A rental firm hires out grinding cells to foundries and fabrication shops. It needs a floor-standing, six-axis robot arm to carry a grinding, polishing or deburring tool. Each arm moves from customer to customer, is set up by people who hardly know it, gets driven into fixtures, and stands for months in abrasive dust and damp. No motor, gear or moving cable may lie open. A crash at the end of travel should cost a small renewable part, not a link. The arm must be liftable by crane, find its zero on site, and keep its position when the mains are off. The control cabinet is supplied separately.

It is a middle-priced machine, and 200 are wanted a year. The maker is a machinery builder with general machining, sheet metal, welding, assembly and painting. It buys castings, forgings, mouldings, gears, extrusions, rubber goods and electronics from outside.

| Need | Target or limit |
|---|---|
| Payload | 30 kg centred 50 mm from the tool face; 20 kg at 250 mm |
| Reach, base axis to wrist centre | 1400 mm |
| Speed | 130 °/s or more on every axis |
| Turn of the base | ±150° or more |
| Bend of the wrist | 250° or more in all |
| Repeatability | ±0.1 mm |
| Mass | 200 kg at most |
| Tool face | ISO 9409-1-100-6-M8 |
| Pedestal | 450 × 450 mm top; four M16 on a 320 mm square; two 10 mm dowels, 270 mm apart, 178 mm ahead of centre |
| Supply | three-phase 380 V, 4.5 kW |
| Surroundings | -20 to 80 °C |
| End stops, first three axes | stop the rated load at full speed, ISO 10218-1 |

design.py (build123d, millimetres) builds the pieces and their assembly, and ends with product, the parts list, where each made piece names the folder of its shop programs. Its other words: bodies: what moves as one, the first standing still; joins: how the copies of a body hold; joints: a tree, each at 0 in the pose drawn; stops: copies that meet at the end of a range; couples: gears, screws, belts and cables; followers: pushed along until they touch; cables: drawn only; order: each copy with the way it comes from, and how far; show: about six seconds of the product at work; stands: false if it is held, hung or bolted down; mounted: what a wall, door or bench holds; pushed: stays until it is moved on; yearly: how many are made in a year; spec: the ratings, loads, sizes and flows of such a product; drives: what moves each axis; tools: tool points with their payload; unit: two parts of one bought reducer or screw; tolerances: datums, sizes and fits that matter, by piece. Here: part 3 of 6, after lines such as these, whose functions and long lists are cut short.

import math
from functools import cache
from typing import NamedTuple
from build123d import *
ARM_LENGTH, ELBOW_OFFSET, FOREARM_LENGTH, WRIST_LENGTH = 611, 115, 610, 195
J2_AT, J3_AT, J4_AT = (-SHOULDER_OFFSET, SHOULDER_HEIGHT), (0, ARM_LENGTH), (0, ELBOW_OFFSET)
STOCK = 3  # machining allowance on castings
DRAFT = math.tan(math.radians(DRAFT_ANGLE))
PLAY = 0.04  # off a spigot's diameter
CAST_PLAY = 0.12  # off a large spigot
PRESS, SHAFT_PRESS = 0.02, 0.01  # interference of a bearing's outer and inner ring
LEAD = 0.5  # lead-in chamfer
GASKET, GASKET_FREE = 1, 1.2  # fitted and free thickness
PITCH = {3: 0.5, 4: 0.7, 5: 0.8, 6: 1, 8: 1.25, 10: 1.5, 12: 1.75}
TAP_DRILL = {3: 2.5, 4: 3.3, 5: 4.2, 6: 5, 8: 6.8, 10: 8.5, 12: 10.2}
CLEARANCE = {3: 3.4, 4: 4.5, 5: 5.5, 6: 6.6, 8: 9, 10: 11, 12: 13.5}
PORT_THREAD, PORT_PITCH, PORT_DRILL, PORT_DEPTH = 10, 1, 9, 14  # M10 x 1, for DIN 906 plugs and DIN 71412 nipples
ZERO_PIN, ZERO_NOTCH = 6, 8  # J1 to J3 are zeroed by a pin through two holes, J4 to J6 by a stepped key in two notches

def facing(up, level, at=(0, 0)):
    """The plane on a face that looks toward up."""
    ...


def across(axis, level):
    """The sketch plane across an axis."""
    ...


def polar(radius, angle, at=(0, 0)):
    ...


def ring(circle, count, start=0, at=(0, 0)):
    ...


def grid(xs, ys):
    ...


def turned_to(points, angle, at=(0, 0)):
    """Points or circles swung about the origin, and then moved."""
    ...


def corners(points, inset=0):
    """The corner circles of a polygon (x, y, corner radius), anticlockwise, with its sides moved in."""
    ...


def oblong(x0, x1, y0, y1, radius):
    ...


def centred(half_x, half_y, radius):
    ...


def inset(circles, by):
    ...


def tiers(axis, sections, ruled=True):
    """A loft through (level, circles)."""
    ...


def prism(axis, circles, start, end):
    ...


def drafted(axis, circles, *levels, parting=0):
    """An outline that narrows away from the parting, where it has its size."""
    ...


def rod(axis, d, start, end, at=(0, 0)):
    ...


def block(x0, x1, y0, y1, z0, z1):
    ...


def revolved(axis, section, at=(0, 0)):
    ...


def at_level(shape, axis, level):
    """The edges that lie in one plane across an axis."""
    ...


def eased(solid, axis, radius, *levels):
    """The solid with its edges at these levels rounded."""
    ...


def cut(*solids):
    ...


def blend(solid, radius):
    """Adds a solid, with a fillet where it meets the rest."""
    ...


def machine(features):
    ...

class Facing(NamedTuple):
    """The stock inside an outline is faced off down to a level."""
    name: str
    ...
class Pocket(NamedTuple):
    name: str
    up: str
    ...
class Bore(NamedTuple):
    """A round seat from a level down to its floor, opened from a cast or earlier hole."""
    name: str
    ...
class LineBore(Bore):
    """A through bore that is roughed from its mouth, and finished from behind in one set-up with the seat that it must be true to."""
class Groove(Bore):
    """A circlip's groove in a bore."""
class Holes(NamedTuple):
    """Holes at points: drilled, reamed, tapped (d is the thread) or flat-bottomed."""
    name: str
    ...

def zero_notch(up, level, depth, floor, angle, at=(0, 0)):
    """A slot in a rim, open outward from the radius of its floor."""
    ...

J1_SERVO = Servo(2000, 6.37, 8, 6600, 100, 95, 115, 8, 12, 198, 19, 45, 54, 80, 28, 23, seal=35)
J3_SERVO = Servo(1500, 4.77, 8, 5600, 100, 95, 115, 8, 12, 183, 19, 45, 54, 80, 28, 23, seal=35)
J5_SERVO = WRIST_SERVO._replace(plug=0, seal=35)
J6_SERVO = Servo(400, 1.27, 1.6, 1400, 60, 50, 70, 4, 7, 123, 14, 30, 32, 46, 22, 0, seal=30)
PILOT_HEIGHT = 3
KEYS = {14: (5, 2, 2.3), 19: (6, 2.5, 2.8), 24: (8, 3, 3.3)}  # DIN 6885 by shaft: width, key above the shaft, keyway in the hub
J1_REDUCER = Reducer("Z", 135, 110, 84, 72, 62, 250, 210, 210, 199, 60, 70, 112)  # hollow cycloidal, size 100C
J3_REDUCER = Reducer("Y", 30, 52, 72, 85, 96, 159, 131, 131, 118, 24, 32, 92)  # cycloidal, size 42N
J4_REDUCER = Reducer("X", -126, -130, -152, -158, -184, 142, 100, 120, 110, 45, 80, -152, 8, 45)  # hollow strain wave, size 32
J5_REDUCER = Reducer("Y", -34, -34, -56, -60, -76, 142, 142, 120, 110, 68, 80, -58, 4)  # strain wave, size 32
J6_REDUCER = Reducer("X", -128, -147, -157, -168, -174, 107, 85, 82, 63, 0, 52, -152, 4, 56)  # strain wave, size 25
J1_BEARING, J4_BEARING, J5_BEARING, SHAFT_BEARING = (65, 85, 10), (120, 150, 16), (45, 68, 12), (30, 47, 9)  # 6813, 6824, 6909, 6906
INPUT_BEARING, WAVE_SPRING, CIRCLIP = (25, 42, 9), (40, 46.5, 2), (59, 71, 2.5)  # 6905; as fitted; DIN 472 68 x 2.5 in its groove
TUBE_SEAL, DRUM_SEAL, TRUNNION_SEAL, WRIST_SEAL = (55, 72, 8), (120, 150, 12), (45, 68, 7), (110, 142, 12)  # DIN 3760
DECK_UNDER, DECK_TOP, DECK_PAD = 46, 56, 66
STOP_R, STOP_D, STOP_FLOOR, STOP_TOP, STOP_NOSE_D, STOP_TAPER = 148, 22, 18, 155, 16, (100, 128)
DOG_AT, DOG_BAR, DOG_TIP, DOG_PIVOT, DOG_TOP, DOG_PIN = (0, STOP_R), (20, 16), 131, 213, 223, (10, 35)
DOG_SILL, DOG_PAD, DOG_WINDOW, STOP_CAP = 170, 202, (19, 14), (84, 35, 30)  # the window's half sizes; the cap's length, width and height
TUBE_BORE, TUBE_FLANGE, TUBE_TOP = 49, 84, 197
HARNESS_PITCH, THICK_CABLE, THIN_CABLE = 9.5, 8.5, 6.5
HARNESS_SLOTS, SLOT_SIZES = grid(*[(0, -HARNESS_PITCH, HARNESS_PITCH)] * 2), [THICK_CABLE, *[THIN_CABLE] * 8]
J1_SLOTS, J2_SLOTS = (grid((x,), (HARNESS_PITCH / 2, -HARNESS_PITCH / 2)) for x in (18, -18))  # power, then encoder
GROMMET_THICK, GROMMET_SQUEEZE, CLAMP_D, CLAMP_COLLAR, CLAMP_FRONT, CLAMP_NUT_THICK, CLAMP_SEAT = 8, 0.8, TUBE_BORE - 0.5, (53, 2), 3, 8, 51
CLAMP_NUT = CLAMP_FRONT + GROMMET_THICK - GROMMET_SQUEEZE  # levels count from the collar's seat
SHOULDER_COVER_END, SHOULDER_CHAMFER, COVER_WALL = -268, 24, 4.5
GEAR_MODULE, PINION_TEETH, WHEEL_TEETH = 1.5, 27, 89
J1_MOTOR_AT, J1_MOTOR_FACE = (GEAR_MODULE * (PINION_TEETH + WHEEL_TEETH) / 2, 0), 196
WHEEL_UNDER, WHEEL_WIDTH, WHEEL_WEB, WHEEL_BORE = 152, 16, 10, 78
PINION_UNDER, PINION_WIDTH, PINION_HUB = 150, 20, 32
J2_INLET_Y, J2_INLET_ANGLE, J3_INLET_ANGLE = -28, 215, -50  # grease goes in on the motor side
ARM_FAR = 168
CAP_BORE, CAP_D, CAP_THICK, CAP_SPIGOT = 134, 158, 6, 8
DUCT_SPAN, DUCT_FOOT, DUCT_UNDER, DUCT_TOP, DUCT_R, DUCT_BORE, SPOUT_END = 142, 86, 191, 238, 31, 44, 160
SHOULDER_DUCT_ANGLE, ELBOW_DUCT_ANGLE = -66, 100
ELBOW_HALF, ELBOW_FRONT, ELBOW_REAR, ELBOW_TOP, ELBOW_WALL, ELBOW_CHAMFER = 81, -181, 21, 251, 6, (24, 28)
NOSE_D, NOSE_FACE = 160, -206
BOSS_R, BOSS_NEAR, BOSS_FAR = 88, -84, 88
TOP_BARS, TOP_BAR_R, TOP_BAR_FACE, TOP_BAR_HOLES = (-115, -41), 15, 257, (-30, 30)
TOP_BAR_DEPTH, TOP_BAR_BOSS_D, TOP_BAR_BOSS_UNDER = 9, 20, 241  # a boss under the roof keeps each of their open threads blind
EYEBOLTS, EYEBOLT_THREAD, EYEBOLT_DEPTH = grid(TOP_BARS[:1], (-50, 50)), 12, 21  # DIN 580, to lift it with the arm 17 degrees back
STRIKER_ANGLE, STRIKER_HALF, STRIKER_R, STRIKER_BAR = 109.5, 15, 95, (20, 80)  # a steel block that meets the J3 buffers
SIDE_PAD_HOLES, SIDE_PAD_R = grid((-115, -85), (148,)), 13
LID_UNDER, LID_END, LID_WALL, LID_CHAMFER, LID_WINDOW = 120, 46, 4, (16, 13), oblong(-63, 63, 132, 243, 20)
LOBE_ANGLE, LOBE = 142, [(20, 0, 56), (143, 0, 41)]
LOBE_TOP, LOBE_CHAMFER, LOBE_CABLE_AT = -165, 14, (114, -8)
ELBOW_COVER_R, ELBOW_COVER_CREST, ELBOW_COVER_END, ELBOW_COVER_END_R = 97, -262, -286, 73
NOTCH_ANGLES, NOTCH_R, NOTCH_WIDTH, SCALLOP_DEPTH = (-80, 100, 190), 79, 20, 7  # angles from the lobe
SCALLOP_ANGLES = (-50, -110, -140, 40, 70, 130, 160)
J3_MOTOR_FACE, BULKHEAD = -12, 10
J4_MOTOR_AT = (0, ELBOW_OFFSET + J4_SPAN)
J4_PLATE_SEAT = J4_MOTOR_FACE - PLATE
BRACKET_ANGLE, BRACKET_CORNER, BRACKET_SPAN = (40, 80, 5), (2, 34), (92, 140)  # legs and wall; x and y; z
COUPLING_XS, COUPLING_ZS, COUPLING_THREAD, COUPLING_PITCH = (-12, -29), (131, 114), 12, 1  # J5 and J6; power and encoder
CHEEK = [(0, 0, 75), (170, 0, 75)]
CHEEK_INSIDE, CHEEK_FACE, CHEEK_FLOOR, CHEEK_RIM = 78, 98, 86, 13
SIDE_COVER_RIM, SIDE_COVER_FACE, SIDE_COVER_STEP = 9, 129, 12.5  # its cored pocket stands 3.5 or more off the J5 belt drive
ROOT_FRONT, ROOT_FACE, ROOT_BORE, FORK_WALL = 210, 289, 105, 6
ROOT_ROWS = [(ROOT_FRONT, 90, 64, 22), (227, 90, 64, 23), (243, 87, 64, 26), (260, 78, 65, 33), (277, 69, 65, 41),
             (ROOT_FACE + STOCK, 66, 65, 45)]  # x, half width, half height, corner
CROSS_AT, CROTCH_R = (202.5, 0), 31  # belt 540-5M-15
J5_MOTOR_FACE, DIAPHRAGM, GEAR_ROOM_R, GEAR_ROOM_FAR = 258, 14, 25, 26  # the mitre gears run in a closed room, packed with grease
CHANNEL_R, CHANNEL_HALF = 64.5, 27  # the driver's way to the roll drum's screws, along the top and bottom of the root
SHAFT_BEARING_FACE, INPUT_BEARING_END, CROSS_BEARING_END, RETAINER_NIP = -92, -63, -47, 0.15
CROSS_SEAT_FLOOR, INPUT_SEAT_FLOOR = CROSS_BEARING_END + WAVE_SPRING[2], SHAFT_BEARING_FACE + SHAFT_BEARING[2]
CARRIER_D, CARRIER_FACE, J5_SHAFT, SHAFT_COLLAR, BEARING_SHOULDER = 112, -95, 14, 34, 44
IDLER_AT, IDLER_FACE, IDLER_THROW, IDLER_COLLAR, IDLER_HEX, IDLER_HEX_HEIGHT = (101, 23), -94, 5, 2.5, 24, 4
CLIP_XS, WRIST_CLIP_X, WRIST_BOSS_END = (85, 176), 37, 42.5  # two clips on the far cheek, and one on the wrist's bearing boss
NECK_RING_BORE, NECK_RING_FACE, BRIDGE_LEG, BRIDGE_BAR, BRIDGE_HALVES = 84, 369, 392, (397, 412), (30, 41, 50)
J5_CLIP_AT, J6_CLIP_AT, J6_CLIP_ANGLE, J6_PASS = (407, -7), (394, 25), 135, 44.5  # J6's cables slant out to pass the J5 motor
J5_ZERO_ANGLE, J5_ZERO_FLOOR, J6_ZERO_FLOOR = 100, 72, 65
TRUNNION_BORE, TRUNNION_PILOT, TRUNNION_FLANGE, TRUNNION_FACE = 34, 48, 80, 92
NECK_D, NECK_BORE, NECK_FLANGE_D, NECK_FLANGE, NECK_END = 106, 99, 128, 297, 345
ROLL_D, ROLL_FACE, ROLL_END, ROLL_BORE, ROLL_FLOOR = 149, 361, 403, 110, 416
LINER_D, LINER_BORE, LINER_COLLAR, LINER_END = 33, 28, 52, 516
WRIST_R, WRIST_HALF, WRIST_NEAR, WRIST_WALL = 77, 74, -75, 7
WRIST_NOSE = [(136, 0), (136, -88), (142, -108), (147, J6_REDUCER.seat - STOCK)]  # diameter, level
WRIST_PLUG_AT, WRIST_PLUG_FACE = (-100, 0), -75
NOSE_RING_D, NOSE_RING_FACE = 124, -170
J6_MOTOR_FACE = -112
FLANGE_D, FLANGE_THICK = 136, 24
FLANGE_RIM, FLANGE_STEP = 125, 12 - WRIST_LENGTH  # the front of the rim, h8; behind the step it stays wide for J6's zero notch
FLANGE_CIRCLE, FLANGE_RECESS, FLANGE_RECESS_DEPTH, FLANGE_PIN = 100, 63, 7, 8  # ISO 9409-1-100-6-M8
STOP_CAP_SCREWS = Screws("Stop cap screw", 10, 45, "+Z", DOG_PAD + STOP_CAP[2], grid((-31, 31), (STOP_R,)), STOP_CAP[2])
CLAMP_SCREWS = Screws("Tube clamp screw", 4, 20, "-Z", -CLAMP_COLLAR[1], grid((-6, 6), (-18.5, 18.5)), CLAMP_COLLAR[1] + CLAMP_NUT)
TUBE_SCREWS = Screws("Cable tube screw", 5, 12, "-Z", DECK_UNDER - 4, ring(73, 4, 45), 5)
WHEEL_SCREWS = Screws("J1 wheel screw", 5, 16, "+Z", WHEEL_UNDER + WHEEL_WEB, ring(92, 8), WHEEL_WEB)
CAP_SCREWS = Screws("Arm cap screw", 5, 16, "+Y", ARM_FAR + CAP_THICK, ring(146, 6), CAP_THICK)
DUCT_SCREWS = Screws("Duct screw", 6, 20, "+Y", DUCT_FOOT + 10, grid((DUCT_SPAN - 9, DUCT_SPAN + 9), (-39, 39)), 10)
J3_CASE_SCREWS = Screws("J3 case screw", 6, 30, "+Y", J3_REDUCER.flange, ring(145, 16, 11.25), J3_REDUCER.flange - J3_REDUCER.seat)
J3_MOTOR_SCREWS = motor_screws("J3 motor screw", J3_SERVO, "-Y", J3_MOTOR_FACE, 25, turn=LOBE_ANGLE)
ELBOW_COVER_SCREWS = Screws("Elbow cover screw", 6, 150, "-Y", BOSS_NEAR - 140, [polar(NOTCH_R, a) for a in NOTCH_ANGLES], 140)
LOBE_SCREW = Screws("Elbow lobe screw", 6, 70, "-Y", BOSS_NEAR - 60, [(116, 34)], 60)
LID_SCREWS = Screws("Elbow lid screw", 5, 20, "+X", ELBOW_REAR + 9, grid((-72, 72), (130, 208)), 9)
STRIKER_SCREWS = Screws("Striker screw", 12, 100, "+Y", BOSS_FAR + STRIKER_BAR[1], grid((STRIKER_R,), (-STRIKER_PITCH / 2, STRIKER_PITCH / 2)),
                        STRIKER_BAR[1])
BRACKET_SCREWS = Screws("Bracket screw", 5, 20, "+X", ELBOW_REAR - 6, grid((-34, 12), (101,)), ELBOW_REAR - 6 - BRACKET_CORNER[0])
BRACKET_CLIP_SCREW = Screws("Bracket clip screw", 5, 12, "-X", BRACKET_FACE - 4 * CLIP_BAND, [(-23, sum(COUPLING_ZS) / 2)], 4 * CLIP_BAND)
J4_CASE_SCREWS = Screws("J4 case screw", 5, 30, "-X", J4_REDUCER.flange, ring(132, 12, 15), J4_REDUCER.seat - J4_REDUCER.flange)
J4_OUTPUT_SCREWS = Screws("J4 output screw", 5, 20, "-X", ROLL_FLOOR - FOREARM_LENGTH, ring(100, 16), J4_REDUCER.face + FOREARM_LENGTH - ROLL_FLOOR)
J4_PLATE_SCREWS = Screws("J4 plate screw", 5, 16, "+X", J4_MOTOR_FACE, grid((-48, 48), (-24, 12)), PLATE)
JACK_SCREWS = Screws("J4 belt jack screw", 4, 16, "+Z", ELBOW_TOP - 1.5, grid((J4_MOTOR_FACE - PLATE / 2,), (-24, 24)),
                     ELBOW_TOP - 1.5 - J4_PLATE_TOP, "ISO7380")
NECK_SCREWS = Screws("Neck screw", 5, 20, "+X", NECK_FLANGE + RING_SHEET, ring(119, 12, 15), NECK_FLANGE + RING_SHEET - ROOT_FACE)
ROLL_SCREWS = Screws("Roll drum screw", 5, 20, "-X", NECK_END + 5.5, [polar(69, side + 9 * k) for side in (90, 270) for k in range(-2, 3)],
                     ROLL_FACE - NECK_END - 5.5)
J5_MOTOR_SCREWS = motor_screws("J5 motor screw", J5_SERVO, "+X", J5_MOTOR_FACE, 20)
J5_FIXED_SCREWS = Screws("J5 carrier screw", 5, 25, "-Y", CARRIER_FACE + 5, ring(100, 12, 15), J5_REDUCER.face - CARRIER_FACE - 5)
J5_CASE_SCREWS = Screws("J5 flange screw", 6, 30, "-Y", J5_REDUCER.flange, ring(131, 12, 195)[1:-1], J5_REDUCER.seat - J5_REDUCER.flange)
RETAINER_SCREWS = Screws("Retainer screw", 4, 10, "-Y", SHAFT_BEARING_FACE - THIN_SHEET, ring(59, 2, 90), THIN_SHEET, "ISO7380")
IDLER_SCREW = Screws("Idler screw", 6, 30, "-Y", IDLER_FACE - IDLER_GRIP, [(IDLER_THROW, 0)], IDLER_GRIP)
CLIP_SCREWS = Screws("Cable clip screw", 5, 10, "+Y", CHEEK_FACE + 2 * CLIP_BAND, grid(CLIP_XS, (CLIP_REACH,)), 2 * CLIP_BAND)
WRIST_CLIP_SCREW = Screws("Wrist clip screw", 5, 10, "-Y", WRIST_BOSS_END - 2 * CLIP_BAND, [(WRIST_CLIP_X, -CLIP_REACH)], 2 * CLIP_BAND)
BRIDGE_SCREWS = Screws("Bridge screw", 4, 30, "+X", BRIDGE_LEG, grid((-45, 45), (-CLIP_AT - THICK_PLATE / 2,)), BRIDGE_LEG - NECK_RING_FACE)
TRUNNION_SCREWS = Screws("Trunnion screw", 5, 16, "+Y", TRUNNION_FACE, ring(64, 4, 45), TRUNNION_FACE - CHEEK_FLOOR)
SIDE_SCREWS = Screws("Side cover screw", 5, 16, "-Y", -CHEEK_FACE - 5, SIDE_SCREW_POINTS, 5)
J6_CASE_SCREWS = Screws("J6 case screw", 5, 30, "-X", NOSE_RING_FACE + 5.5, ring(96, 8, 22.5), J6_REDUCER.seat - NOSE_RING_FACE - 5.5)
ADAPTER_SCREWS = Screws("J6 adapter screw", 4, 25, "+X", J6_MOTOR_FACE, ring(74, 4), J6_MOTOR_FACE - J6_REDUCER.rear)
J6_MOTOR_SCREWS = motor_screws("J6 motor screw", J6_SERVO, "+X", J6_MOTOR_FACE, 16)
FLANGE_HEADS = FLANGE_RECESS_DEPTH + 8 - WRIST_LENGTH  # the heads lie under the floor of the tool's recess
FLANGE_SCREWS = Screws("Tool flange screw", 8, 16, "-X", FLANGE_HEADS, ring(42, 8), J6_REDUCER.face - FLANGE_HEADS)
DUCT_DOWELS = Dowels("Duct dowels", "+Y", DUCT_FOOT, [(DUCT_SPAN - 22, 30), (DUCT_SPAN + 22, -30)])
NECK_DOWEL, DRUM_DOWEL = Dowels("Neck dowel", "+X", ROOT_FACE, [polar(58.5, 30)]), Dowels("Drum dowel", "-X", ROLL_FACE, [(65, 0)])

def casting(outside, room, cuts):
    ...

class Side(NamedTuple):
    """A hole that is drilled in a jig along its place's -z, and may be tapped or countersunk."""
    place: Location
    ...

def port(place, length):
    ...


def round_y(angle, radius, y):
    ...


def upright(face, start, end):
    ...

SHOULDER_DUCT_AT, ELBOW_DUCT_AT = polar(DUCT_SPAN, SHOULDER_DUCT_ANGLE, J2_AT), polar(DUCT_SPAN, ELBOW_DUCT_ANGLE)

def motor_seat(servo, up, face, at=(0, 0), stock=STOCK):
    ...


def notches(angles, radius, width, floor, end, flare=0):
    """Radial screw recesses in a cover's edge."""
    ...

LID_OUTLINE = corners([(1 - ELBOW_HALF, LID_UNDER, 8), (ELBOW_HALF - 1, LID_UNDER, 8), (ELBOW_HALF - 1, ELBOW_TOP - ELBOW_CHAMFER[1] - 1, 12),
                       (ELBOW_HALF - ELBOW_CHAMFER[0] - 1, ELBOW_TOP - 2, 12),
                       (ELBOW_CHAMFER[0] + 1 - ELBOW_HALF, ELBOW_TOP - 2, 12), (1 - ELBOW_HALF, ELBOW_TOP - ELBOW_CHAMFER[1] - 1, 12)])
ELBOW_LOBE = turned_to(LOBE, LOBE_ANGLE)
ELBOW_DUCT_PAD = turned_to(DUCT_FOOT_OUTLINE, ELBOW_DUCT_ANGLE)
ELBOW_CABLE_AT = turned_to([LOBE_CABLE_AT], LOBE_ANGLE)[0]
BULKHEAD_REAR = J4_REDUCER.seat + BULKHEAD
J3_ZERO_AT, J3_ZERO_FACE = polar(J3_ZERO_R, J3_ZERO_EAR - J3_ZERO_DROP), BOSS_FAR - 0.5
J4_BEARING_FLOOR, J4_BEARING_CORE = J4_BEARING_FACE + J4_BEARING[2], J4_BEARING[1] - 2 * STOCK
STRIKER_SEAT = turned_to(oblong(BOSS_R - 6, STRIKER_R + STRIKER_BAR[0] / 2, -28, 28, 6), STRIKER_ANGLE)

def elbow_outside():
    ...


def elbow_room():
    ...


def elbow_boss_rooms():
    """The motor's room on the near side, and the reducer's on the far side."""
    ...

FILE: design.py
ELBOW_CUTS = [
    Facing("Far rim", "+Y", BOSS_FAR, [(0, 0, BOSS_R - 1)]),
    Facing("Duct pad", "+Y", DUCT_FOOT, inset(ELBOW_DUCT_PAD, 1), False), Facing("Striker seat", "+Y", BOSS_FAR, STRIKER_SEAT, False),
    Bore("J3 reducer room", "+Y", BOSS_FAR, J3_REDUCER.seat, J3_REDUCER.outside + 2, J3_REDUCER.pilot - 2 * STOCK),
    Bore("J3 reducer pilot", "+Y", J3_REDUCER.seat, J3_REDUCER.rear - 2, J3_REDUCER.pilot, J3_REDUCER.pilot - 2 * STOCK, lead=1),
    Bore("Duct hole", "+Y", DUCT_FOOT, ELBOW_HALF - ELBOW_WALL - 1, DUCT_BORE, 0, ELBOW_DUCT_AT, 1),
    J3_CASE_SCREWS.tapped(), DUCT_SCREWS.moved(ELBOW_DUCT_ANGLE).tapped(), STRIKER_SCREWS.moved(STRIKER_ANGLE).tapped(),
    DUCT_DOWELS.moved(ELBOW_DUCT_ANGLE).seat(), Holes("Zero hole", "+Y", J3_ZERO_FACE, [J3_ZERO_AT], ZERO_PIN, 10, "ream"),
    Facing("Near rim", "-Y", BOSS_NEAR, [(0, 0, BOSS_R - 1)]), Facing("Lobe pad", "-Y", BOSS_NEAR, inset(ELBOW_LOBE, 2.5), False),
    motor_seat(J3_SERVO, "-Y", J3_MOTOR_FACE), LineBore("J3 motor pilot", "-Y", J3_MOTOR_FACE, J3_MOTOR_FACE + 11, J3_SERVO.pilot, lead=LEAD),
    Bore("Cable hole", "-Y", BOSS_NEAR, ELBOW_WALL + 1 - ELBOW_HALF, 36, 0, ELBOW_CABLE_AT, 1),
    J3_MOTOR_SCREWS.tapped(), ELBOW_COVER_SCREWS.moved(LOBE_ANGLE).tapped(), LOBE_SCREW.moved(LOBE_ANGLE).tapped(),
    Facing("Side pad", "-Y", BOSS_NEAR, [(*p, SIDE_PAD_R) for p in SIDE_PAD_HOLES], False),
    Holes("Side pad holes", "-Y", BOSS_NEAR, SIDE_PAD_HOLES, 6, 12, "tap"),
    Facing("Nose", "-X", NOSE_FACE, [(*J4_AT, NOSE_D / 2)]),
    Bore("Bearing and seal seat", "-X", NOSE_FACE, J4_BEARING_FLOOR, J4_BEARING[1] - PRESS, J4_REDUCER.outside - 4, J4_AT, LEAD),
    Bore("J4 reducer room", "-X", J4_BEARING_FLOOR, J4_REDUCER.seat, J4_REDUCER.outside + 2, J4_REDUCER.pilot - 2 * STOCK, J4_AT),
    zero_notch("-X", NOSE_FACE, 6, NOSE_D / 2 - 2.5, 0, J4_AT),
    Bore("J4 reducer pilot", "-X", J4_REDUCER.seat, BULKHEAD_REAR + 1, J4_REDUCER.pilot, J4_REDUCER.pilot - 2 * STOCK, J4_AT, LEAD),
    J4_CASE_SCREWS.moved(at=J4_AT).tapped(BULKHEAD),
    Facing("Lid seat", "+X", ELBOW_REAR, oblong(-ELBOW_HALF, BOSS_FAR, LID_UNDER, ELBOW_TOP, 8)),
    Pocket("Motor plate pads", "+X", J4_PLATE_SEAT + 2, J4_PLATE_SEAT, [[(y, J4_MOTOR_AT[1] + z, 16) for z in (-38, 22)] for y in (-42.5, 42.5)]),
    LID_SCREWS.tapped(), J4_PLATE_SCREWS.moved(at=J4_MOTOR_AT).tapped(), BRACKET_SCREWS.sunk(5), BRACKET_SCREWS.clear(),
    *(Facing("Top bar", "+Z", TOP_BAR_FACE, [(x, -60, TOP_BAR_R), (x, 60, TOP_BAR_R)], False) for x in TOP_BARS),
    Holes("Top bar holes", "+Z", TOP_BAR_FACE, grid(TOP_BARS, TOP_BAR_HOLES), 6, TOP_BAR_DEPTH, "tap"),
    Holes("Eyebolt holes", "+Z", TOP_BAR_FACE, EYEBOLTS, EYEBOLT_THREAD, EYEBOLT_DEPTH, "tap"),
    JACK_SCREWS.sunk(1.5), JACK_SCREWS._replace(grip=ELBOW_WALL).clear(),
]
ELBOW_PORTS = [port(round_y(J3_INLET_ANGLE, BOSS_R - 0.5, J3_MOTOR_FACE + 29), PORT_DEPTH + 1)]


def make_elbow():
    with BuildPart() as part:
        add(elbow_outside())
        cut(elbow_room(), *elbow_boss_rooms())
        machine(ELBOW_CUTS + ELBOW_PORTS)
    return part.part


def make_striker():
    """Its ends point at the J3 axis."""
    (width, height), slope = STRIKER_BAR, math.tan(math.radians(STRIKER_HALF))
    inner, outer = STRIKER_R - width / 2, STRIKER_R + width / 2
    with BuildPart() as part:
        with BuildSketch(across("Y", BOSS_FAR + height)):
            Polygon((inner, -inner * slope), (outer, -outer * slope), (outer, outer * slope), (inner, inner * slope), align=None)
        extrude(amount=height)
        machine([STRIKER_SCREWS.clear()])
    return part.part


BRACKET_HOLES = [Side(facing(screws.up, screws.below(screws.grip), p).location, TAP_DRILL[screws.m], BRACKET_ANGLE[2] + 3.5, screws.m,
                      BRACKET_ANGLE[2] + 2, PITCH[screws.m]) for screws in (BRACKET_SCREWS, BRACKET_CLIP_SCREW) for p in screws.points]
COUPLING_HOLES = [Side(facing("+Y", BRACKET_CORNER[1], p).location, COUPLING_THREAD - COUPLING_PITCH, BRACKET_ANGLE[2] + 3.5, COUPLING_THREAD,
                       BRACKET_ANGLE[2] + 2, COUPLING_PITCH) for p in grid(COUPLING_XS, COUPLING_ZS)]


def make_coupling_bracket():
    short, long, wall = BRACKET_ANGLE
    with BuildPart() as part:
        with BuildSketch(across("Z", BRACKET_SPAN[0])):
            with Locations(BRACKET_CORNER):
                Rectangle(short, wall, align=Align.MAX)
                Rectangle(wall, long, align=Align.MAX)
        extrude(amount=BRACKET_SPAN[1] - BRACKET_SPAN[0])
        machine(BRACKET_HOLES + COUPLING_HOLES)
    return part.part


LID_RIM = ELBOW_REAR + GASKET


def lid_notches(width, floor):
    return [tiers("X", [(x, [(y, z, width / 2 + k), (y + math.copysign(20, y), z, width / 2 + k)]) for x, k in ((floor, 0), (LID_END + 1, 0.6))])
            for y, z in LID_SCREWS.points]


def lid_form(by, rim):
    """Its top falls away toward the back in a chamfer."""
    (deep, drop), end = LID_CHAMFER, LID_END - by
    rows = [(rim, 0), (end - deep + 0.6 * by, 0), (end, drop - 0.6 * by)]
    lowered = lambda fall: [(y, z - fall * share, r) for (y, z, r), share in zip(LID_OUTLINE, (0, 0, 0.3, 1, 1, 0.3))]
    return eased(tiers("X", [(x, inset(lowered(fall), by + (x - LID_RIM + STOCK) * DRAFT)) for x, fall in rows]), "X", 6 - by, end)


@cache
def lid_outside():
    with BuildPart() as body:
        add(lid_form(0, LID_RIM - STOCK))
        cut(*lid_notches(11, LID_SCREWS.level))
    return body.part


@cache
def lid_room():
    with BuildPart() as room:
        add(lid_form(LID_WALL, LID_RIM - STOCK - 1))
        cut(*lid_notches(11 + 2 * LID_WALL, LID_RIM - 2 * STOCK))
    return room.part


LID_CUTS = [Facing("Rim", "-X", LID_RIM, LID_OUTLINE), LID_SCREWS.clear_from_behind()]


def make_elbow_lid():
    return casting(lid_outside(), lid_room(), LID_CUTS)


ELBOW_COVER_RIM = BOSS_NEAR - GASKET


def elbow_cover_form(by, rim):
    """A barrel that flares toward its end, and a cable lobe along +x that ramps up to it."""
    crest, end = ELBOW_COVER_CREST + by * 0.4, ELBOW_COVER_END + by
    barrel = revolved("Y", [(0, rim), (2 * (BOSS_R - 1.5 - by), rim), (2 * (ELBOW_COVER_R - by), crest), (2 * (ELBOW_COVER_END_R - by * 0.4), end),
                            (0, end)])
    edge, top = LOBE_TOP + LOBE_CHAMFER + by * 0.4, LOBE_TOP + by
    lobe = tiers("Y", [(rim, inset(LOBE, by)), (edge, inset(LOBE, by + 1)), (top, inset(LOBE, LOBE_CHAMFER + by * 0.4)), (top - 1, inset(LOBE, 38))])
    ramp = tiers("Y", [(y, inset([(20, 0, root), (x, 0, tip)], by))
                       for y, root, x, tip in ((edge + 30, 54, 110, 42), (edge - 60, 53, 80, 42), (crest - 4, 42, 56, 32))])
    with BuildPart() as nose:
        add(eased(lobe, "Y", 10 - by, edge, top))
        blend(eased(ramp, "Y", 30 - by, edge - 60), 12 + by / 2)
    with BuildPart() as form:
        add(Rot(0, 180, 0) * eased(barrel, "Y", 10 - by, crest, end))
        blend(nose.part, 10 + by / 2)
    return form.part


def scallop(angle, by=0):
    return turned_to([(ELBOW_COVER_R + NOTCH_WIDTH / 2 + 4 - SCALLOP_DEPTH, 0, NOTCH_WIDTH / 2 + 4 + by)], angle)


SCALLOP_END = ELBOW_COVER_CREST + 60


@cache
def elbow_cover_outside():
    with BuildPart() as body:
        add(elbow_cover_form(0, ELBOW_COVER_RIM + STOCK))
        cut(*notches(NOTCH_ANGLES, NOTCH_R, NOTCH_WIDTH, ELBOW_COVER_SCREWS.level - 2, ELBOW_COVER_END - 1))
        cut(*[prism("Y", scallop(a), SCALLOP_END, ELBOW_COVER_END) for a in SCALLOP_ANGLES])
    return body.part


@cache
def elbow_cover_room():
    start = ELBOW_COVER_RIM + STOCK + 1
    with BuildPart() as room:
        add(elbow_cover_form(COVER_WALL, start))
        cut(*notches(NOTCH_ANGLES, NOTCH_R, NOTCH_WIDTH + 2 * COVER_WALL, ELBOW_COVER_SCREWS.level + 6, ELBOW_COVER_END - 2))
        cut(*notches(NOTCH_ANGLES, NOTCH_R, 16, start + 1, ELBOW_COVER_RIM - 9))
        cut(*[prism("Y", scallop(a, COVER_WALL), SCALLOP_END + COVER_WALL, ELBOW_COVER_END) for a in SCALLOP_ANGLES])
        cut(rod("Y", 19, start + 1, LOBE_TOP - 40, LOBE_SCREW.points[0]))
    return room.part


ELBOW_COVER_CUTS = [
    Facing("Barrel rim", "+Y", ELBOW_COVER_RIM, [(0, 0, BOSS_R)]), Facing("Lobe rim", "+Y", ELBOW_COVER_RIM, LOBE),
    ELBOW_COVER_SCREWS.clear_from_behind(12), LOBE_SCREW.clear_from_behind(),
    ELBOW_COVER_SCREWS.sunk(2),
    Holes("Elbow cover screw", "-Y", ELBOW_COVER_SCREWS.level, ELBOW_COVER_SCREWS.points, CLEARANCE[6], 10), LOBE_SCREW.sunk(60),
]


def make_elbow_cover():
    return casting(elbow_cover_outside(), elbow_cover_room(), ELBOW_COVER_CUTS)


def root_form(by, rows):
    """The outside flows through its rows; the core's faces are ruled."""
    crown = lambda w, h, r: corners([(-w, -h, r), (0, -h - w * DRAFT * 1.2, 400), (w, -h, r), (w, h, r), (0, h + w * DRAFT * 1.2, 400),
                                     (-w, h, r)], by)
    return tiers("X", [(x, crown(*row)) for x, *row in rows], ruled=by > 0)


def crotch(by):
    return [(*CROSS_AT, CROTCH_R - by), (ROOT_FRONT + 8, 0, CROTCH_R - by)]


def channels(by):
    with BuildPart() as part:
        add(block(ROOT_FRONT - 1, ROOT_FACE + STOCK + 1, -CHANNEL_HALF - by, CHANNEL_HALF + by, -80, 80))
        cut(rod("X", 2 * (CHANNEL_R - by), ROOT_FRONT - 1, ROOT_FACE + STOCK + 1))
    return part.part


@cache
def fork_outside():
    face = CHEEK_FACE + STOCK
    with BuildPart() as body:
        add(root_form(0, ROOT_ROWS))
        cut(channels(0))
        add(prism("Y", crotch(0), -CHEEK_INSIDE - 1, CHEEK_INSIDE + 1))
        for way in (-1, 1):
            add(drafted("Y", CHEEK, way * CHEEK_INSIDE, way * face, parting=way * CHEEK_FACE - way * 20))
            add(rod("Y", CARRIER_D + 2, way * (CHEEK_INSIDE + 1), J5_REDUCER.face + 2 if way < 0 else -J5_REDUCER.face))
            cut(eased(drafted("Y", inset(CHEEK, CHEEK_RIM), way * (face + 1), way * (CHEEK_FLOOR + 2), parting=way * face), "Y", 3,
                      way * (CHEEK_FLOOR + 2)))
        add(drafted("Y", [(*p, 7) for p in RETAINER_SCREWS.moved(at=CROSS_AT).points], -CHEEK_FLOOR, SHAFT_BEARING_FACE - 2, parting=-CHEEK_FLOOR))
        add(drafted("Y", [(*IDLER_SCREW.moved(at=IDLER_AT).points[0], 19)], -CHEEK_FLOOR, IDLER_FACE - 2, parting=-CHEEK_FLOOR))
        add([drafted("Y", [(*p, 8)], CHEEK_FLOOR, face, parting=CHEEK_FLOOR) for p in CLIP_SCREWS.points])
        add(drafted("Y", [(*CROSS_AT, SHAFT_BEARING[1] / 2 + 3)], -CHEEK_FLOOR, SHAFT_BEARING_FACE - 2, parting=-CHEEK_FLOOR))
    return body.part


@cache
def fork_room():
    rows = [(ROOT_FRONT + FORK_WALL, 82, 64, 24), (243, 82, 64, 28), (ROOT_FACE - 15, 66, 64, 42)]
    with BuildPart() as room:
        add(root_form(FORK_WALL + 0.5, rows))
        add(prism("Y", crotch(FORK_WALL), GEAR_ROOM_FAR, CHEEK_INSIDE - 2))
        add(rod("X", ROOT_BORE - 2 * STOCK, J5_MOTOR_FACE + STOCK, ROOT_FACE + STOCK + 1))
        half, wall = J5_SERVO.side / 2, J5_MOTOR_FACE - DIAPHRAGM
        cut(channels(FORK_WALL), block(wall, J5_MOTOR_FACE + STOCK, -half, half, -70, 70))
        cut(rod("Y", 2 * CROTCH_R, -CHEEK_FACE, GEAR_ROOM_FAR + FORK_WALL, CROSS_AT), rod("X", 2 * CROTCH_R + 2, CROSS_AT[0], wall))
        add(eased(rod("Y", 2 * GEAR_ROOM_R, CROSS_SEAT_FLOOR + 4, GEAR_ROOM_FAR, CROSS_AT), "Y", 3, CROSS_SEAT_FLOOR + 4, GEAR_ROOM_FAR))
        add([rod("X", 2 * GEAR_ROOM_R + 2, CROSS_AT[0] + 12, J5_MOTOR_FACE + STOCK + 1),
             rod("Y", BEARING_SHOULDER - 2 * STOCK, SHAFT_BEARING_FACE - 3, CROSS_SEAT_FLOOR + 5, CROSS_AT)])
    return room.part


def retainer_outline(middle, ear):
    return [circle for point in RETAINER_SCREWS.points for circle in ((0, 0, middle), (*point, ear))]


FORK_CUTS = [
    Facing("Near cheek", "-Y", -CHEEK_FACE, CHEEK),
    Bore("Carrier seat", "-Y", -CHEEK_FLOOR - 4, -CHEEK_FLOOR, CARRIER_D + 2),
    Bore("Carrier bore", "-Y", -CHEEK_FLOOR, J5_REDUCER.face + 3, J5_REDUCER.bore, lead=LEAD),
    Pocket("Retainer seat", "-Y", SHAFT_BEARING_FACE - 2, SHAFT_BEARING_FACE, [turned_to(retainer_outline(27.5, 11), 0, CROSS_AT)]),
    Bore("Cross shaft bearing seat", "-Y", SHAFT_BEARING_FACE, CROSS_SEAT_FLOOR, SHAFT_BEARING[1], BEARING_SHOULDER - 2 * STOCK, CROSS_AT,
         LEAD),
    Bore("Mitre gear hole", "-Y", CROSS_SEAT_FLOOR, CROSS_SEAT_FLOOR + 7, BEARING_SHOULDER, BEARING_SHOULDER - 2 * STOCK, CROSS_AT),
    Holes("J5 carrier screw", "-Y", -CHEEK_FLOOR, J5_FIXED_SCREWS.points, CLEARANCE[5], 13), RETAINER_SCREWS.moved(at=CROSS_AT).tapped(),
    SIDE_SCREWS.tapped(),
    Bore("Idler seat", "-Y", IDLER_FACE - 2, IDLER_FACE, 40, 0, IDLER_SCREW.moved(at=IDLER_AT).points[0]), IDLER_SCREW.moved(at=IDLER_AT).tapped(),
    Bore("Reducer seat, back-faced", "+Y", J5_REDUCER.face + 3, J5_REDUCER.face, CARRIER_D + 4, J5_REDUCER.bore),
    Facing("Far cheek", "+Y", CHEEK_FACE, CHEEK),
    zero_notch("+Y", CHEEK_FACE, CHEEK_FACE - CHEEK_INSIDE + 0.5, J5_ZERO_FLOOR, J5_ZERO_ANGLE),
    Bore("Trunnion seat", "+Y", CHEEK_FLOOR + 2, CHEEK_FLOOR, TRUNNION_FLANGE + 2),
    LineBore("Trunnion bore", "+Y", CHEEK_FLOOR, -J5_REDUCER.face - 1, TRUNNION_PILOT, lead=LEAD),
    Pocket("Cable window", "+Y", CHEEK_FLOOR + 4, CHEEK_INSIDE - 3, [oblong(190, 228, -19, 19, 16)]),
    Holes("Clip seats", "+Y", CHEEK_FACE + STOCK, CLIP_SCREWS.points, 18, STOCK, "flat", 0.5), CLIP_SCREWS.tapped(), TRUNNION_SCREWS.tapped(10),
    SIDE_SCREWS._replace(up="+Y", level=-SIDE_SCREWS.level).tapped(),
    Facing("Neck seat", "+X", ROOT_FACE, [(0, 0, 76)]),
    Bore("Neck pilot and motor seat", "+X", ROOT_FACE, J5_MOTOR_FACE, ROOT_BORE, 2 * GEAR_ROOM_R + 2, lead=LEAD),
    Bore("Motor pilot", "+X", J5_MOTOR_FACE, J5_MOTOR_FACE - PILOT_HEIGHT - 1, J5_SERVO.pilot, 2 * GEAR_ROOM_R + 2, lead=LEAD),
    NECK_SCREWS.tapped(), NECK_DOWEL.seat(), J5_MOTOR_SCREWS.tapped(DIAPHRAGM),
]


def make_fork():
    return casting(fork_outside(), fork_room(), FORK_CUTS)


SIDE_RIM = -CHEEK_FACE - GASKET


@cache
def side_cover_outside():
    step = SIDE_RIM - SIDE_COVER_RIM
    with BuildPart() as body:
        add(eased(drafted("Y", CHEEK, SIDE_RIM + STOCK, step, parting=SIDE_RIM + STOCK), "Y", 1.5, step))
        blend(eased(drafted("Y", inset(CHEEK, SIDE_COVER_STEP), step + 1, -SIDE_COVER_FACE, parting=step + 1), "Y", 7, -SIDE_COVER_FACE), 2)
    return body.part


@cache
def side_cover_room():
    floor = LID_WALL - SIDE_COVER_FACE
    return eased(drafted("Y", inset(CHEEK, SIDE_COVER_STEP + LID_WALL), SIDE_RIM + STOCK + 1, floor, parting=SIDE_RIM + STOCK + 1), "Y", 3, floor)

SIDE_COVER_CUTS = [Facing("Rim", "+Y", SIDE_RIM, CHEEK), SIDE_SCREWS.clear_from_behind(), SIDE_SCREWS.sunk(7)]


def make_side_cover():
    return casting(side_cover_outside(), side_cover_room(), SIDE_COVER_CUTS)


@cache
def wrist_outside():
    end = WRIST_NOSE[-1][1]
    with BuildPart() as nose:
        add(revolved("X", [(0, 0), *WRIST_NOSE, (0, end)]))
        fillet([e for _, x in WRIST_NOSE[1:3] for e in at_level(nose.part, "X", x)], 50)
    with BuildPart() as body:
        add(drafted("Y", [(0, 0, WRIST_R)], -WRIST_HALF - STOCK, 0, WRIST_HALF + STOCK))
        blend(nose.part, 4)
        add(tiers("X", [(x, corners([(-32, -55, 3), (-22, 0.6 - low, 5), (0, -low, 100), (22, 0.6 - low, 5), (32, -55, 3)]))
                        for x, low in ((-25, 68.5), (end, 73.8))]))
        add(revolved("Z", [(0, -60), (24, -60), (17, WRIST_PLUG_FACE - 1.8), (0, WRIST_PLUG_FACE - 2)], WRIST_PLUG_AT))
    return body.part


@cache
def wrist_room():
    seat, rough, far = J5_REDUCER.seat, J5_REDUCER.outside - 2 * STOCK, WRIST_HALF - WRIST_WALL
    with BuildPart() as room:
        add(revolved("X", [(0, -30), *((d - 2 * WRIST_WALL, x) for d, x in ((WRIST_NOSE[0][0], -30), *WRIST_NOSE[1:3])),
                           (WRIST_NOSE[2][0] - 2 * WRIST_WALL, J6_REDUCER.rear + 1, 4),
                           (J6_REDUCER.pilot - 2 * STOCK, J6_REDUCER.rear + 1), (J6_REDUCER.pilot - 2 * STOCK, J6_REDUCER.seat - STOCK - 1),
                           (0, J6_REDUCER.seat - STOCK - 1)]))
        cut(rod("Y", 2 * WRIST_R, -90, seat + 15), rod("Y", J5_BEARING[1] + 18, WRIST_BOSS_END, 90))
        add(revolved("Y", [(0, -WRIST_HALF - STOCK - 1), (rough, -WRIST_HALF - STOCK - 1), (rough, seat - STOCK), (118, seat - STOCK),
                           (118, seat + 15), (2 * (WRIST_R - WRIST_WALL), seat + 15, 3),
                           (2 * (WRIST_R - WRIST_WALL), far, 5), (J5_BEARING[1] + 16, far, 3), (J5_BEARING[1] + 14, WRIST_BOSS_END),
                           (58, WRIST_BOSS_END),
                           (58, WRIST_HALF + STOCK + 1), (0, WRIST_HALF + STOCK + 1)]))
        add(prism("X", oblong(-46, 35, -35, 35, 8), -100, -40))
        cut(rod("Y", 16, WRIST_BOSS_END, 90, WRIST_CLIP_SCREW.points[0]))
    return room.part


WRIST_BEARING_FLOOR = WRIST_HALF - TRUNNION_SEAL[2] - J5_BEARING[2]
WRIST_CUTS = [
    Facing("Near rim", "-Y", WRIST_NEAR, [(0, 0, WRIST_R)]),
    Bore("J5 reducer seat", "-Y", WRIST_NEAR, J5_REDUCER.seat, J5_REDUCER.outside, 116, lead=LEAD), J5_CASE_SCREWS.tapped(),
    Facing("Far face", "+Y", WRIST_HALF, [(0, 0, WRIST_R)], False),
    LineBore("Bearing and seal seat", "+Y", WRIST_HALF, WRIST_BOSS_END - 1, J5_BEARING[1] - PRESS, 58, lead=LEAD),
    Groove("Circlip groove", "+Y", WRIST_BEARING_FLOOR + 0.15, WRIST_BEARING_FLOOR - CIRCLIP[2], CIRCLIP[1], J5_BEARING[1]),
    WRIST_CLIP_SCREW.tapped(),
    Facing("Nose", "-X", J6_REDUCER.seat, [(0, 0, 79)]),
    Bore("J6 reducer pilot", "-X", J6_REDUCER.seat, J6_REDUCER.rear + 2, J6_REDUCER.pilot, J6_REDUCER.pilot - 2 * STOCK, lead=LEAD),
    J6_CASE_SCREWS.tapped(), zero_notch("-X", J6_REDUCER.seat, 8, J6_ZERO_FLOOR, 0), zero_notch("+Y", WRIST_HALF, 6, J5_ZERO_FLOOR, J5_ZERO_ANGLE),
    Holes("Test port seat", "-Z", WRIST_PLUG_FACE - 2, [WRIST_PLUG_AT], 18, 2, "flat"),
]
WRIST_PORTS = [port(facing("-Z", WRIST_PLUG_FACE, WRIST_PLUG_AT).location, PORT_DEPTH + 5)]


def make_wrist():
    return casting(wrist_outside(), wrist_room(), WRIST_CUTS + WRIST_PORTS)


# ------------------------------------------------------------------ turned pieces: half section (diameter, level, chamfer) and holes
class Turned(NamedTuple):
    axis: str
    section: list
    cuts: tuple = ()


def turned(piece):
    with BuildPart() as part:
        add(revolved(piece.axis, piece.section))
        machine(piece.cuts)
    return part.part


CORD, GLAND_DEPTH, GLAND_WIDTH = 2, 1.55, 2.65  # O-ring and its groove


def gland(d, level, way=1):
    """The corners of an O-ring groove in a spigot, from a level on."""
    return [(d, level), (d - 2 * GLAND_DEPTH, level), (d - 2 * GLAND_DEPTH, level + way * GLAND_WIDTH), (d, level + way * GLAND_WIDTH)]


# The cable tube's spigot seals the grease room in the bore of the J1 reducer
TUBE_UNDER, TUBE_SPIGOT, TUBE_GLAND = TUBE_SCREWS.level, J1_REDUCER.bore - PLAY, J1_REDUCER.face + 4
CABLE_TUBE = Turned("Z", [(TUBE_BORE, CLAMP_SEAT, LEAD), (CLAMP_COLLAR[0] + 0.5, CLAMP_SEAT), (CLAMP_COLLAR[0] + 0.5, TUBE_UNDER, 1),
                          (TUBE_FLANGE, TUBE_UNDER, LEAD), (TUBE_FLANGE, DECK_UNDER + 1, LEAD),
                          (TUBE_SPIGOT, DECK_UNDER + 1), *gland(TUBE_SPIGOT, TUBE_GLAND), (TUBE_SPIGOT, TUBE_GLAND + 7, 1),
                          (TUBE_SEAL[0] - PLAY, TUBE_GLAND + 7),
                          (TUBE_SEAL[0] - PLAY, TUBE_TOP, 1), (TUBE_BORE, TUBE_TOP, 1)], (TUBE_SCREWS.clear(),))


def make_cable_tube():
    return turned(CABLE_TUBE)


TUBE_HOLES = list(zip([*SLOT_SIZES, *(THICK_CABLE, THIN_CABLE) * 2], HARNESS_SLOTS + J1_SLOTS + J2_SLOTS))


def cable_holes(up, level, thickness):
    """Over size, and countersunk where the cables leave the clamp."""
    return [Side(facing(up, level, at).location, d + 0.5, thickness + 0.5, sink=d + 0.5 + 2 * LEAD) for d, at in TUBE_HOLES]


CLAMP_PLATE_THICK, CLAMP_END = CLAMP_COLLAR[1] + CLAMP_FRONT, CLAMP_NUT + CLAMP_NUT_THICK
CLAMP_PLATE = Turned("Z", [(0, CLAMP_SCREWS.level), (CLAMP_COLLAR[0], CLAMP_SCREWS.level, LEAD), (CLAMP_COLLAR[0], 0), (CLAMP_D, 0),
                           (CLAMP_D, CLAMP_FRONT, 0.3), (0, CLAMP_FRONT)],
                     (CLAMP_SCREWS._replace(grip=CLAMP_PLATE_THICK).clear(), *cable_holes("-Z", CLAMP_SCREWS.level, CLAMP_PLATE_THICK)))
CLAMP_NUT_PLATE = Turned("Z", [(0, CLAMP_NUT), (CLAMP_D, CLAMP_NUT, 0.3), (CLAMP_D, CLAMP_END, LEAD), (0, CLAMP_END)],
                         (CLAMP_SCREWS.tapped(CLAMP_NUT_THICK), *cable_holes("+Z", CLAMP_END, CLAMP_NUT_THICK)))


def make_clamp_plate():
    return turned(CLAMP_PLATE)


def make_clamp_nut_plate():
    return turned(CLAMP_NUT_PLATE)


CAP_FACE, CAP_UNDER = ARM_FAR + CAP_THICK, ARM_FAR - CAP_SPIGOT
CAP_SEAL_SEAT, CAP_GLAND = CAP_FACE + 2 - TUBE_SEAL[2], CAP_UNDER + 2.5
ARM_CAP = Turned("Y", [(60, CAP_SEAL_SEAT - 3, LEAD), (CAP_BORE - 10, CAP_SEAL_SEAT - 3), (CAP_BORE - 10, CAP_UNDER),
                       (CAP_BORE - CAST_PLAY, CAP_UNDER, 1), *gland(CAP_BORE - CAST_PLAY, CAP_GLAND), (CAP_BORE - CAST_PLAY, ARM_FAR),
                       (CAP_D, ARM_FAR), (CAP_D, CAP_FACE, 1), (120, CAP_FACE), (112, CAP_FACE + 2), (TUBE_SEAL[1], CAP_FACE + 2, LEAD),
                       (TUBE_SEAL[1], CAP_SEAL_SEAT), (60, CAP_SEAL_SEAT)], (CAP_SCREWS.clear(),))


def make_arm_cap():
    return turned(ARM_CAP)


ROLL_SEAT = J4_REDUCER.face + FOREARM_LENGTH
ROLL_OUTPUT_SCREWS = J4_OUTPUT_SCREWS._replace(level=ROLL_FLOOR)
# A ball bearing steadies the J4 reducer's own; its inner ring is set in retaining compound, so that the two run true together
ROLL_JOURNAL, ROLL_JOURNAL_END = J4_BEARING[0] - PLAY, J4_BEARING_FLOOR + FOREARM_LENGTH
ROLL_DRUM = Turned("X", [(LINER_D, ROLL_FLOOR, LEAD), (ROLL_BORE, ROLL_FLOOR), (ROLL_BORE, ROLL_FACE, LEAD), (ROLL_D, ROLL_FACE, LEAD),
                         (ROLL_D, ROLL_END, 1), (ROLL_JOURNAL, ROLL_END), (ROLL_JOURNAL, ROLL_JOURNAL_END, 1.5),
                         (J4_REDUCER.output + PLAY, ROLL_JOURNAL_END, LEAD), (J4_REDUCER.output + PLAY, ROLL_SEAT),
                         (LINER_COLLAR + 1, ROLL_SEAT), (LINER_COLLAR + 1, ROLL_SEAT - 3), (LINER_D, ROLL_SEAT - 3, LEAD)],
                   (ROLL_SCREWS.tapped(), DRUM_DOWEL.seat(), ROLL_OUTPUT_SCREWS.clear_from_behind(),
                    zero_notch("+X", ROLL_END, 6, ROLL_D / 2 - 3, 0)))


def make_roll_drum():
    return turned(ROLL_DRUM)


LINER = Turned("X", [(LINER_BORE, ROLL_FLOOR, 1.5), (LINER_D + 0.08, ROLL_FLOOR, LEAD), (LINER_D + 0.08, ROLL_SEAT - 3),
                     (LINER_COLLAR, ROLL_SEAT - 3),
                     (LINER_COLLAR, ROLL_SEAT), (LINER_D, ROLL_SEAT), (LINER_D, LINER_END, LEAD), (LINER_BORE, LINER_END, 1.5)])


def make_cable_liner():
    return turned(LINER)


NECK = Turned("X", [(NECK_BORE, ROOT_FACE - 4, LEAD), (ROOT_BORE - CAST_PLAY, ROOT_FACE - 4, LEAD), (ROOT_BORE - CAST_PLAY, ROOT_FACE),
                    (NECK_FLANGE_D, ROOT_FACE), (NECK_FLANGE_D, NECK_FLANGE), (NECK_D, NECK_FLANGE),
                    (NECK_D, NECK_END), (ROLL_D, NECK_END), (ROLL_D, ROLL_FACE, LEAD), (ROLL_BORE - CAST_PLAY, ROLL_FACE),
                    (ROLL_BORE - CAST_PLAY, NECK_RING_FACE, LEAD), (NECK_RING_BORE, NECK_RING_FACE, LEAD), (NECK_RING_BORE, ROLL_FACE, LEAD),
                    (NECK_BORE, ROLL_FACE)],
              (Holes("Neck screw", "-X", ROOT_FACE, NECK_SCREWS.points, CLEARANCE[5], NECK_FLANGE - ROOT_FACE + 0.5),
               ROLL_SCREWS.sunk(5.5)._replace(d=9), NECK_DOWEL.mate(NECK_FLANGE - ROOT_FACE + 0.5), DRUM_DOWEL.mate(),
               Holes("Access holes", "+X", ROLL_FACE, NECK_SCREWS.points, 8.7, ROLL_FACE - NECK_END + 0.5), ROLL_SCREWS.clear_from_behind(),
               Pocket("Cable notch", "+X", NECK_RING_FACE, ROLL_FACE - 0.5, [oblong(J6_PASS - 12, J6_PASS + 4.3, -8, 8, 3.5)]),
               BRIDGE_SCREWS.tapped(NECK_RING_FACE - ROLL_FACE)))


def make_neck():
    return turned(NECK)


CARRIER_END, RETAINER_RECESS = INPUT_BEARING_END + 2, 74
J5_CARRIER = Turned("Y", [(RETAINER_RECESS, CARRIER_FACE, LEAD), (CARRIER_D, CARRIER_FACE, LEAD), (CARRIER_D, -CHEEK_FLOOR, LEAD),
                          (J5_REDUCER.bore - PLAY, -CHEEK_FLOOR), (J5_REDUCER.bore - PLAY, CARRIER_END, 1),
                          (INPUT_BEARING[1], CARRIER_END, 0.3), (INPUT_BEARING[1], INPUT_SEAT_FLOOR, LEAD), (SHAFT_BEARING[1], INPUT_SEAT_FLOOR),
                          (SHAFT_BEARING[1], SHAFT_BEARING_FACE + RETAINER_NIP, LEAD), (RETAINER_RECESS, SHAFT_BEARING_FACE + RETAINER_NIP)],
                    (J5_FIXED_SCREWS.sunk(5), J5_FIXED_SCREWS._replace(grip=4).clear(), RETAINER_SCREWS.tapped()))


def make_j5_carrier():
    return turned(J5_CARRIER)


# The trunnion slides into its bearing in retaining compound, which sets after both sides of the wrist are screwed home
TRUNNION = Turned("Y", [(TRUNNION_BORE, WRIST_BEARING_FLOOR, 1), (J5_BEARING[0] - PLAY, WRIST_BEARING_FLOOR, 1),
                        (J5_BEARING[0] - PLAY, WRIST_HALF + 2), (TRUNNION_PILOT - PLAY, WRIST_HALF + 2, LEAD),
                        (TRUNNION_PILOT - PLAY, CHEEK_FLOOR), (TRUNNION_FLANGE, CHEEK_FLOOR, LEAD),
                        (TRUNNION_FLANGE, TRUNNION_FACE, LEAD), (TRUNNION_BORE, TRUNNION_FACE, 4)],
                  (TRUNNION_SCREWS.clear(), Holes("Jacking threads", "+Y", TRUNNION_FACE, ring(64, 2), 5, TRUNNION_FACE - CHEEK_FLOOR + 2, "tap")))


def make_trunnion():
    return turned(TRUNNION)


NOSE_RING_UNDER = J6_REDUCER.seat - 0.4  # clear of the wrist, so that it clamps the reducer
NOSE_RING = Turned("X", [(J6_REDUCER.body + 0.5, NOSE_RING_FACE, LEAD), (NOSE_RING_D, NOSE_RING_FACE, 1), (NOSE_RING_D, NOSE_RING_UNDER, LEAD),
                         (J6_REDUCER.outside + 0.1, NOSE_RING_UNDER, LEAD),
                         (J6_REDUCER.outside + 0.1, J6_REDUCER.flange), (J6_REDUCER.body + 0.5, J6_REDUCER.flange, LEAD)],
                   (J6_CASE_SCREWS.sunk(5.5), J6_CASE_SCREWS._replace(grip=J6_REDUCER.flange - J6_CASE_SCREWS.level).clear()))


def make_nose_ring():
    return turned(NOSE_RING)


J6_ADAPTER = Turned("X", [(26, J6_REDUCER.rear - 2, LEAD), (J6_REDUCER.hole - PLAY, J6_REDUCER.rear - 2, LEAD),
                          (J6_REDUCER.hole - PLAY, J6_REDUCER.rear), (J6_REDUCER.pilot - 1, J6_REDUCER.rear, LEAD),
                          (J6_REDUCER.pilot - 1, J6_MOTOR_FACE, 1), (J6_SERVO.pilot, J6_MOTOR_FACE, LEAD),
                          (J6_SERVO.pilot, J6_MOTOR_FACE - PILOT_HEIGHT - 1), (26, J6_MOTOR_FACE - PILOT_HEIGHT - 1)],
                    (ADAPTER_SCREWS.clear(), J6_MOTOR_SCREWS.tapped()))


def make_j6_adapter():
    return turned(J6_ADAPTER)


FLANGE_BACK, FLANGE_FLOOR = FLANGE_THICK - WRIST_LENGTH, FLANGE_RECESS_DEPTH - WRIST_LENGTH
TOOL_FLANGE = Turned("X", [(22, FLANGE_FLOOR, LEAD), (FLANGE_RECESS, FLANGE_FLOOR), (FLANGE_RECESS, -WRIST_LENGTH, LEAD),
                           (FLANGE_RIM, -WRIST_LENGTH, 1.5), (FLANGE_RIM, FLANGE_STEP), (FLANGE_D, FLANGE_STEP, 1.5), (FLANGE_D, FLANGE_BACK, 1.5),
                           (J6_REDUCER.output + PLAY, FLANGE_BACK, LEAD), (J6_REDUCER.output + PLAY, J6_REDUCER.face), (22, J6_REDUCER.face, LEAD)],
                     (FLANGE_SCREWS.sunk(FLANGE_HEADS - FLANGE_FLOOR)._replace(d=14), FLANGE_SCREWS.clear(),
                      Holes("Tool holes", "-X", -WRIST_LENGTH, ring(FLANGE_CIRCLE, 6, 120), 8, 14, "tap"),
                      Holes("Pin hole", "-X", -WRIST_LENGTH, ring(FLANGE_CIRCLE, 1, 90), FLANGE_PIN, 10, "ream"),
                      zero_notch("-X", -WRIST_LENGTH, FLANGE_THICK + 0.5, J6_ZERO_FLOOR, 0)))


def make_tool_flange():
    return turned(TOOL_FLANGE)


STOP_PIN = Turned("Z", [(0, STOP_FLOOR), (STOP_D, STOP_FLOOR, 1), (STOP_D, STOP_TAPER[0]), (STOP_NOSE_D, STOP_TAPER[1]), (STOP_NOSE_D, STOP_TOP, 1),
                        (0, STOP_TOP)], (Holes("Pulling thread", "+Z", STOP_TOP, [(0, 0)], 6, 12, "tap"),))


def make_stop_pin():
    return turned(STOP_PIN)


DOG_HOLE = Holes("Pivot", "+Y", STOP_R + DOG_BAR[1] / 2, [(0, DOG_PIVOT)], DOG_PIN[0] + 0.2, DOG_BAR[1] + 0.5)
DOG_SWING = math.degrees(math.acos(DOG_BAR[0] / 2 / math.hypot(DOG_WINDOW[0], DOG_PIVOT - DOG_SILL))
                         - math.atan2(DOG_PIVOT - DOG_SILL, DOG_WINDOW[0]))


def make_stop_dog():
    """The pin touches it 173 degrees from J1's zero, and has swung it against its window at 177.6."""
    with BuildPart() as part:
        with BuildSketch(across("Z", DOG_TIP)):
            with Locations(DOG_AT):
                Rectangle(*DOG_BAR)
        extrude(amount=DOG_TOP - DOG_TIP)
        machine([DOG_HOLE])
    return part.part


STOP_CAP_CUTS = [Pocket("Dog slot", "-Z", DOG_PAD, DOG_TOP + 3, [turned_to(centred(18, DOG_BAR[1] / 2 + 0.25, 5), 0, DOG_AT)]),
                 STOP_CAP_SCREWS.clear_from_behind(),
                 Holes("Pivot", "+Y", STOP_R + STOP_CAP[1] / 2, DOG_HOLE.points, DOG_PIN[0], STOP_CAP[1] + 1, "ream")]


def make_stop_cap():
    with BuildPart() as part:
        with BuildSketch(across("Z", DOG_PAD)):
            with Locations(DOG_AT):
                Rectangle(*STOP_CAP[:2])
        extrude(amount=STOP_CAP[2])
        machine(STOP_CAP_CUTS)
    return part.part


# ------------------------------------------------------------------ gears, pulleys and shafts
BACKLASH, PRESSURE_ANGLE = 0.08, 20


def teeth(count):
    """The outline of an involute gear, with a tooth on +x."""
    pitch = GEAR_MODULE * count / 2
    base, root, tip = pitch * math.cos(math.radians(PRESSURE_ANGLE)), pitch - 1.25 * GEAR_MODULE, pitch + GEAR_MODULE
    involute = lambda r: math.degrees(math.tan(a := math.acos(min(base / r, 1))) - a)
    half = lambda r: math.degrees((math.pi * GEAR_MODULE / 2 - BACKLASH) / (2 * pitch)) + involute(pitch) - involute(r)
    radii, edges = (root, pitch - 0.2 * GEAR_MODULE, tip), []
    for k in range(count):
        middle, step = 360 * k / count, 360 / count
        rising, falling = [polar(r, middle - half(r)) for r in radii], [polar(r, middle + half(r)) for r in radii[::-1]]
        edges += [Edge.make_three_point_arc(*rising), Edge.make_line(rising[-1], falling[0]), Edge.make_three_point_arc(*falling),
                  Edge.make_line(falling[-1], polar(root, middle + step - half(root)))]
    return Face(Wire(edges))


def keyway(shaft, start, end):
    width, _, depth = KEYS[shaft]
    return block(0, shaft / 2 + depth, -width / 2, width / 2, start, end)


def tip_d(count):
    return GEAR_MODULE * (count + 2)


PINION_LENGTH = J1_MOTOR_FACE - PILOT_HEIGHT - 3 - PINION_UNDER
PINION = Turned("Z", [(J1_SERVO.shaft, 0, 0.3), (tip_d(PINION_TEETH), 0, LEAD), (tip_d(PINION_TEETH), PINION_WIDTH, LEAD), (PINION_HUB, PINION_WIDTH),
                      (PINION_HUB, PINION_LENGTH, LEAD), (J1_SERVO.shaft, PINION_LENGTH, LEAD)])


def make_pinion():
    with BuildPart() as part:
        add(turned(PINION))
        add(upright(teeth(PINION_TEETH), -1, PINION_LENGTH + 1), mode=Mode.INTERSECT)
        cut(keyway(J1_SERVO.shaft, -1, PINION_LENGTH + 1))
    return part.part


WHEEL_TOP = WHEEL_UNDER + WHEEL_WIDTH
WHEEL = Turned("Z", [(WHEEL_BORE, WHEEL_UNDER, LEAD), (tip_d(WHEEL_TEETH), WHEEL_UNDER), (tip_d(WHEEL_TEETH), WHEEL_TOP), (110, WHEEL_TOP, LEAD),
                     (110, WHEEL_SCREWS.level), (WHEEL_BORE, WHEEL_SCREWS.level, LEAD)], (WHEEL_SCREWS.clear(),))


def make_wheel():
    with BuildPart() as part:
        add(turned(WHEEL))
        add(upright(teeth(WHEEL_TEETH), WHEEL_UNDER - 1, WHEEL_TOP + 1), mode=Mode.INTERSECT)
    return part.part
